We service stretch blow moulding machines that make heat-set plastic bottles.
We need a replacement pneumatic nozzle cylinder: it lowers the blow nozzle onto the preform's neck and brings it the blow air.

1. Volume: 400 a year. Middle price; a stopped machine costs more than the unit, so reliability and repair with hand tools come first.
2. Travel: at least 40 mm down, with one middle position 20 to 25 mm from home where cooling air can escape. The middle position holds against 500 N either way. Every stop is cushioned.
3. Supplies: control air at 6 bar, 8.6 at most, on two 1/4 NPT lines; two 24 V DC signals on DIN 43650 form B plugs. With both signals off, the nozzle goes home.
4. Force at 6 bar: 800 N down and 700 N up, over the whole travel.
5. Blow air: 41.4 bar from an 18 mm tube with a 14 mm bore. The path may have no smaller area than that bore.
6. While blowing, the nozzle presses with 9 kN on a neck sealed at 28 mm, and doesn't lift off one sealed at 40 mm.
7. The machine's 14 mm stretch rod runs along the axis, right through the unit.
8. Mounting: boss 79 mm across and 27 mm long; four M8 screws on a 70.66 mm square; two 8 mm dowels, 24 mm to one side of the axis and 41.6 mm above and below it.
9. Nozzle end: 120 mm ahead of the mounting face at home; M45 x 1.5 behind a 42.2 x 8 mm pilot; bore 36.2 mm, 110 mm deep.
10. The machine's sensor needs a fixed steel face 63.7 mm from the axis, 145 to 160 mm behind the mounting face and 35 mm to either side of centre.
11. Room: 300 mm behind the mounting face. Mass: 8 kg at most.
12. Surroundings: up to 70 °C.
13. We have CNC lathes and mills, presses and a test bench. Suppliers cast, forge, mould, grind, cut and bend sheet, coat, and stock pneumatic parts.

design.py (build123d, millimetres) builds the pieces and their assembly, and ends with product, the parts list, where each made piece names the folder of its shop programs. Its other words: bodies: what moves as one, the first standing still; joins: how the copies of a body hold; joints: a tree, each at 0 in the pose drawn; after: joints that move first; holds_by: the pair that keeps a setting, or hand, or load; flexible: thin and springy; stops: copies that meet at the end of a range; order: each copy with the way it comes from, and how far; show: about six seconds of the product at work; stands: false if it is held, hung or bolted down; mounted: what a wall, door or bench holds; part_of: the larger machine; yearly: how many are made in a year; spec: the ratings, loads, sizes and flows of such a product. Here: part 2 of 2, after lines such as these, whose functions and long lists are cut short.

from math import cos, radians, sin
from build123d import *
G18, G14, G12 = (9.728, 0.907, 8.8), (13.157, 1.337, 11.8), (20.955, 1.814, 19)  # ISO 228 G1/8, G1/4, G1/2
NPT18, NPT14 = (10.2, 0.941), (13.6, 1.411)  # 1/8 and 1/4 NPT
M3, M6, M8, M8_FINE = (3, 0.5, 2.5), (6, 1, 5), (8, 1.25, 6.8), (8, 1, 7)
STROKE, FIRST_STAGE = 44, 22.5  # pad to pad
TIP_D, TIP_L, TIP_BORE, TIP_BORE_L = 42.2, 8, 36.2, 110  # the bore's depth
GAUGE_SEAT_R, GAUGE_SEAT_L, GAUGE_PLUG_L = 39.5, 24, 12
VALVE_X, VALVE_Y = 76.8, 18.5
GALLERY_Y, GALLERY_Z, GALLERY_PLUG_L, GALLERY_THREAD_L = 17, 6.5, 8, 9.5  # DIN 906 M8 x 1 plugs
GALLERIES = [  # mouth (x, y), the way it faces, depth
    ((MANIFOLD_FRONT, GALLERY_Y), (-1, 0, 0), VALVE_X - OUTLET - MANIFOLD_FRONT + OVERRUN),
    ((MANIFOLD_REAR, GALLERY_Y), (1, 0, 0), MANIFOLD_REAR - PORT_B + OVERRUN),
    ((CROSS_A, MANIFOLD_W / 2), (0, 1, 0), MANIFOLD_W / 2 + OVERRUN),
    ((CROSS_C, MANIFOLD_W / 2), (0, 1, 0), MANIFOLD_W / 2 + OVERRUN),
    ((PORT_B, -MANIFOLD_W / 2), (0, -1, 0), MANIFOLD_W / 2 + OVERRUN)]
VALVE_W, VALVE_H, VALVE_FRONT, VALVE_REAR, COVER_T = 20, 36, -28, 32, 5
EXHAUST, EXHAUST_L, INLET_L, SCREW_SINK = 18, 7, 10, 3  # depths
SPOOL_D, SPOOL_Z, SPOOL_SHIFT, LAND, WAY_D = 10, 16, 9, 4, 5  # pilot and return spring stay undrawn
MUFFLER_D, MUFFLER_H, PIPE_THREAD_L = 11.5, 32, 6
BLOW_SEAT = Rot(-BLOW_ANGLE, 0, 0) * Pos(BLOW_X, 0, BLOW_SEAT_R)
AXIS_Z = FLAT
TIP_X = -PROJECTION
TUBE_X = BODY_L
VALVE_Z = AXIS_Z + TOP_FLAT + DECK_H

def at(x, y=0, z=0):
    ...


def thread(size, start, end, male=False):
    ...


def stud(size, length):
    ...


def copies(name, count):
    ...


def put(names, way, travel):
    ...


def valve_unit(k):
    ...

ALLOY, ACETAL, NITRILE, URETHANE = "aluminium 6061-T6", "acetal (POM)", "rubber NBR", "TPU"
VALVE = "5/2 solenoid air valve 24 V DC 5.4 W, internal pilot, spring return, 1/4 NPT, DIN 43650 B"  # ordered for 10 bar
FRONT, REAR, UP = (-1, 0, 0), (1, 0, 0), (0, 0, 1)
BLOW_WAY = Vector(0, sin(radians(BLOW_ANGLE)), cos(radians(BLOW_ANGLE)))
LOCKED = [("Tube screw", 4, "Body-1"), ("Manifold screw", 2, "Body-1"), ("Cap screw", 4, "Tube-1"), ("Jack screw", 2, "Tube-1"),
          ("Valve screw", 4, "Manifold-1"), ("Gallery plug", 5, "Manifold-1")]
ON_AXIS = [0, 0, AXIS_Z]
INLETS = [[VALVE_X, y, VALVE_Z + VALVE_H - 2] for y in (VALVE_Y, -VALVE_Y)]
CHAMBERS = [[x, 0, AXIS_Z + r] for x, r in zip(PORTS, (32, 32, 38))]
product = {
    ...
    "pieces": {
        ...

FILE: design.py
        "Tube O-ring": {"bought": "ORING 78x2.5", "material": NITRILE},
        "Cap O-ring": {"bought": "ORING 55x2", "material": NITRILE},
        "Port O-ring": {"bought": "ORING 11x2", "material": NITRILE},
        "Valve O-ring": {"bought": "ORING 13x2", "material": NITRILE},

        "Tube screw": {"bought": "ISO4762 M8x30", "finish": "blackened steel"},
        "Cap screw": {"bought": "ISO4762 M8x25", "finish": "blackened steel"},

        "Manifold screw": {"bought": "ISO4762 M6x25", "finish": "zinc steel"},
        "Valve screw": {"bought": "ISO4762 M3x40", "finish": "blackened steel"},
        "Jack screw": {"bought": "ISO4026 M8x16", "finish": "blackened steel"},
        "Gallery plug": {"bought": "pipe plug DIN 906 M8 x 1", "material": "steel", "finish": "zinc steel",
                         "threads": stud(M8_FINE, GALLERY_PLUG_L)},
        "Gauge plug": {"bought": "hex socket screw plug G1/4 with captive NBR seal, ISO 1179-2", "material": "steel", "finish": "zinc steel",
                       "threads": stud(G14, GAUGE_PLUG_L)},
        "Exhaust plug": {"bought": "hex socket pipe plug 1/8 NPT", "material": "steel", "finish": "blackened steel",
                         "threads": stud(NPT18, PIPE_THREAD_L)},
        "Blow fitting": {"bought": "stud coupling ISO 8434-1, 18 L on G1/2, with nut and seal", "material": "steel",
                         "finish": "#8d9688 zinc steel", "threads": stud(G12, 14)},
        "Muffler": {"bought": "exhaust muffler 1/8 NPT", "material": "brass", "finish": "#cfc08a brass",
                    "threads": stud(NPT18, PIPE_THREAD_L)},
        # Each valve is one bought unit, listed by its parts; the machine's plugs and air lines feed it
        "Valve body": {"bought": VALVE, "material": "aluminium", "finish": "#2a93b5 paint", "threads": [
            thread(size, (x, 0, VALVE_H), (x, 0, VALVE_H - depth))
            for size, x, depth in ((NPT18, -EXHAUST, EXHAUST_L), (NPT14, 0, INLET_L), (NPT18, EXHAUST, EXHAUST_L))]},
        "Valve cover": {"bought": VALVE, "material": "aluminium", "finish": "#2b2b2b paint"},
        "Valve cover screw": {"bought": VALVE, "material": "steel", "finish": "zinc steel"},
        "Valve spool": {"bought": VALVE, "material": "aluminium", "finish": "aluminium"},
        "Valve coil": {"bought": VALVE, "material": "PA6-GF30", "finish": "#1d191f plastic", "grams": 90},
        "Valve terminal": {"bought": VALVE, "material": "brass", "finish": "nickel"},
    },
    "bodies": {
        "frame": ["Body-1"],
        "middle piston": ["Middle piston-1", "Stem bushing-1", "Step pad-1", "Home pad-1",
                          *copies("Stem seal", 2), *copies("Middle seal", 2)],
        "rod": ["Front rod-1", "Rear rod-1", "Tip O-ring-1", "Piston pad-1", "Wear ring-1",
                *copies("Piston seal", 2), *copies("Head seal", 2)],
        "far spool": ["Valve spool-1"],
        "near spool": ["Valve spool-2"],
    },
    "joins": [
        # Each bushing is also shut in between a shoulder and a seal, and the wiper by its ring
        ["Front bushing-1", "Body-1", "press"], ["Stem bushing-1", "Middle piston-1", "press"],
        ["Cap bushing-1", "Cap-1", "press"], ["Wiper-1", "Cap-1", "press"], ["Orifice-1", "Muffler-1", "press"],
        ["Rear rod-1", "Front rod-1", "glue"], ["Gauge plug-1", "Tube-1", "glue"], ["Blow fitting-1", "Tube-1", "glue"],
        *[[screw, piece, "glue"] for name, count, piece in LOCKED for screw in copies(name, count)],
    ],
    # The far valve fills chamber C for the first stage, the near valve chamber B for the second. With B vented,
    # C draws the rod back to the middle; A returns both stages. Air holds every position.
    # The rod runs in the body's bushing and the tube as well as in the middle piston, and both are free to turn
    "joints": [
        {"name": "first stage", "type": "slide", "on": "frame", "moves": "middle piston", "at": ON_AXIS, "axis": FRONT,
         "range": [0, FIRST_STAGE], "holds_by": "load"},
        {"name": "second stage", "type": "slide", "on": "middle piston", "moves": "rod", "at": ON_AXIS, "axis": FRONT,
         "range": [0, STROKE - FIRST_STAGE], "after": {"first stage": FIRST_STAGE}, "holds_by": "load"},
        *[{"name": f"{side} valve", "type": "slide", "on": "frame", "moves": f"{side} spool", "axis": FRONT,
           "at": [VALVE_X, y, VALVE_Z + SPOOL_Z], "range": [0, SPOOL_SHIFT], "holds_by": "load"}
          for side, y in (("far", VALVE_Y), ("near", -VALVE_Y))],
    ],
    "stops": [
        {"joint": "first stage", "at": 0, "between": ["Home pad-1", "Tube-1"]},
        {"joint": "first stage", "at": FIRST_STAGE, "between": ["Step pad-1", "Body-1"]},
        {"joint": "second stage", "at": 0, "between": ["Piston pad-1", "Middle piston-1"]},
        {"joint": "second stage", "at": STROKE - FIRST_STAGE, "between": ["Front rod-1", "Front pad-1"]},
        *[{"joint": f"{side} valve", "at": end, "between": [f"Valve spool-{k}", f"Valve {part}-{k}"]}
          for side, k in (("far", 1), ("near", 2)) for end, part in ((0, "body"), (SPOOL_SHIFT, "cover"))],
    ],
    # Seals, pads and rings are stretched or folded into their grooves, not pushed straight in
    "order": [
        {"put": ["Body-1"]},
        put("Front bushing-1", FRONT, 40), put("Rod seal-1", FRONT, 30), put("Nose ring-1", FRONT, 15),
        put("Front pad-1", REAR, 160),
        {"group": "front rod", "steps": [
            {"put": ["Front rod-1"]},
            put("Piston seal-1", FRONT, 200), put("Piston seal-2", REAR, 20), put("Piston pad-1", REAR, 15)]},
        {"group": "middle piston", "steps": [
            {"put": ["Middle piston-1"]},
            put("Stem bushing-1", FRONT, 55), put("Stem seal-1", FRONT, 20), put("Stem seal-2", REAR, 20),
            put("Middle seal-1", FRONT, 50), put("Middle seal-2", REAR, 25),
            put("Step pad-1", FRONT, 45), put("Home pad-1", REAR, 15)]},
        {"group": "pistons", "steps": [
            {"put": ["Rear rod-1"]},
            put("Wear ring-1", REAR, 30), put("Head seal-1", FRONT, 160), put("Head seal-2", REAR, 20),
            put("@middle piston", FRONT, 110), put("@front rod", FRONT, 50)]},
        put("@pistons", REAR, 290), put("Tip O-ring-1", FRONT, 15),
        {"group": "tube", "steps": [{"put": ["Tube-1"]}, put("Tube O-ring-1", FRONT, 15), put(copies("Jack screw", 2), REAR, 25)]},
        put("@tube", REAR, 90), put("Flag-1", (0, -1, 0), 40), put(copies("Tube screw", 4), REAR, 40),
        {"group": "cap", "steps": [
            {"put": ["Cap-1"]},
            put("Cap bushing-1", FRONT, 35), put("Cap seal-1", FRONT, 15), put("Wiper-1", REAR, 15),
            put("Cap ring-1", REAR, 10), put("Cap O-ring-1", FRONT, 30)]},
        put("@cap", REAR, 35), put(copies("Cap screw", 4), REAR, 35),
        put("Blow fitting-1", BLOW_WAY, 25), put("Gauge plug-1", UP, 20),
        {"group": "manifold", "steps": [
            {"put": ["Manifold-1"]},
            *[put(name, way, 15) for name, (_, way, _) in zip(copies("Gallery plug", 5), GALLERIES)],
            put(copies("Port O-ring", 3), (0, 0, -1), 10)]},
        put("@manifold", UP, 20), put(copies("Manifold screw", 2), UP, 50), put(copies("Valve O-ring", 4), UP, 15),
        put(valve_unit(1), UP, 20), put(valve_unit(2), UP, 20), put(copies("Valve screw", 4), UP, 50),
        {"group": "throttle", "steps": [{"put": ["Muffler-1"]}, put("Orifice-1", (0, 0, -1), 10)]},
        put("@throttle", UP, 15), put(copies("Muffler", 3)[1:], UP, 15), put("Exhaust plug-1", UP, 15),
    ],
    "show": [
        {"move": {"far valve": SPOOL_SHIFT}, "seconds": 0.3}, {"move": {"first stage": FIRST_STAGE}, "seconds": 1},
        {"move": {"near valve": SPOOL_SHIFT}, "seconds": 0.4}, {"move": {"second stage": STROKE - FIRST_STAGE}, "seconds": 1},
        {"move": {"near valve": 0}, "seconds": 0.8}, {"move": {"second stage": 0}, "seconds": 1},
        {"move": {"far valve": 0}, "seconds": 0.5}, {"move": {"first stage": 0}, "seconds": 1},
    ],
    "spec": {
        "size": [389.3, None, None], "volts": 24, "watts": 10.8,
        "mates": [["Front rod-1", "M45x1.5"], ["Body-1", "M8"], ["Body-1", "G1/8"], ["Tube-1", "G1/2"]],
        "loads": [*[{"in": name, "bar": 41.4} for name in ("Tube-1", "Cap-1", "Rear rod-1", "Front rod-1")],
                  *[{"in": name, "bar": 8.6} for name in ("Body-1", "Manifold-1")]],
        "flows": [
            {"of": "air", "bar": 6, "in": INLETS[0], "out": CHAMBERS[0], "open": {"far valve": 0}, "shut": {"far valve": SPOOL_SHIFT}},
            {"of": "air", "bar": 6, "in": INLETS[0], "out": CHAMBERS[2], "open": {"far valve": SPOOL_SHIFT}, "shut": {"far valve": 0}},
            {"of": "air", "bar": 6, "in": INLETS[1], "out": CHAMBERS[1], "open": {"near valve": SPOOL_SHIFT}, "shut": {"near valve": 0}},
            # The machine's stretch rod, which closes the cap's seal and leaves 226 mm2 of the bore, is not drawn
            {"of": "air", "bar": 41.4, "in": list((at(TUBE_X) * BLOW_SEAT * Pos(0, 0, 8)).position),
             "out": [TIP_X + TIP_BORE_L + 10, 0, AXIS_Z], "bore": 14},
        ],
    },
}
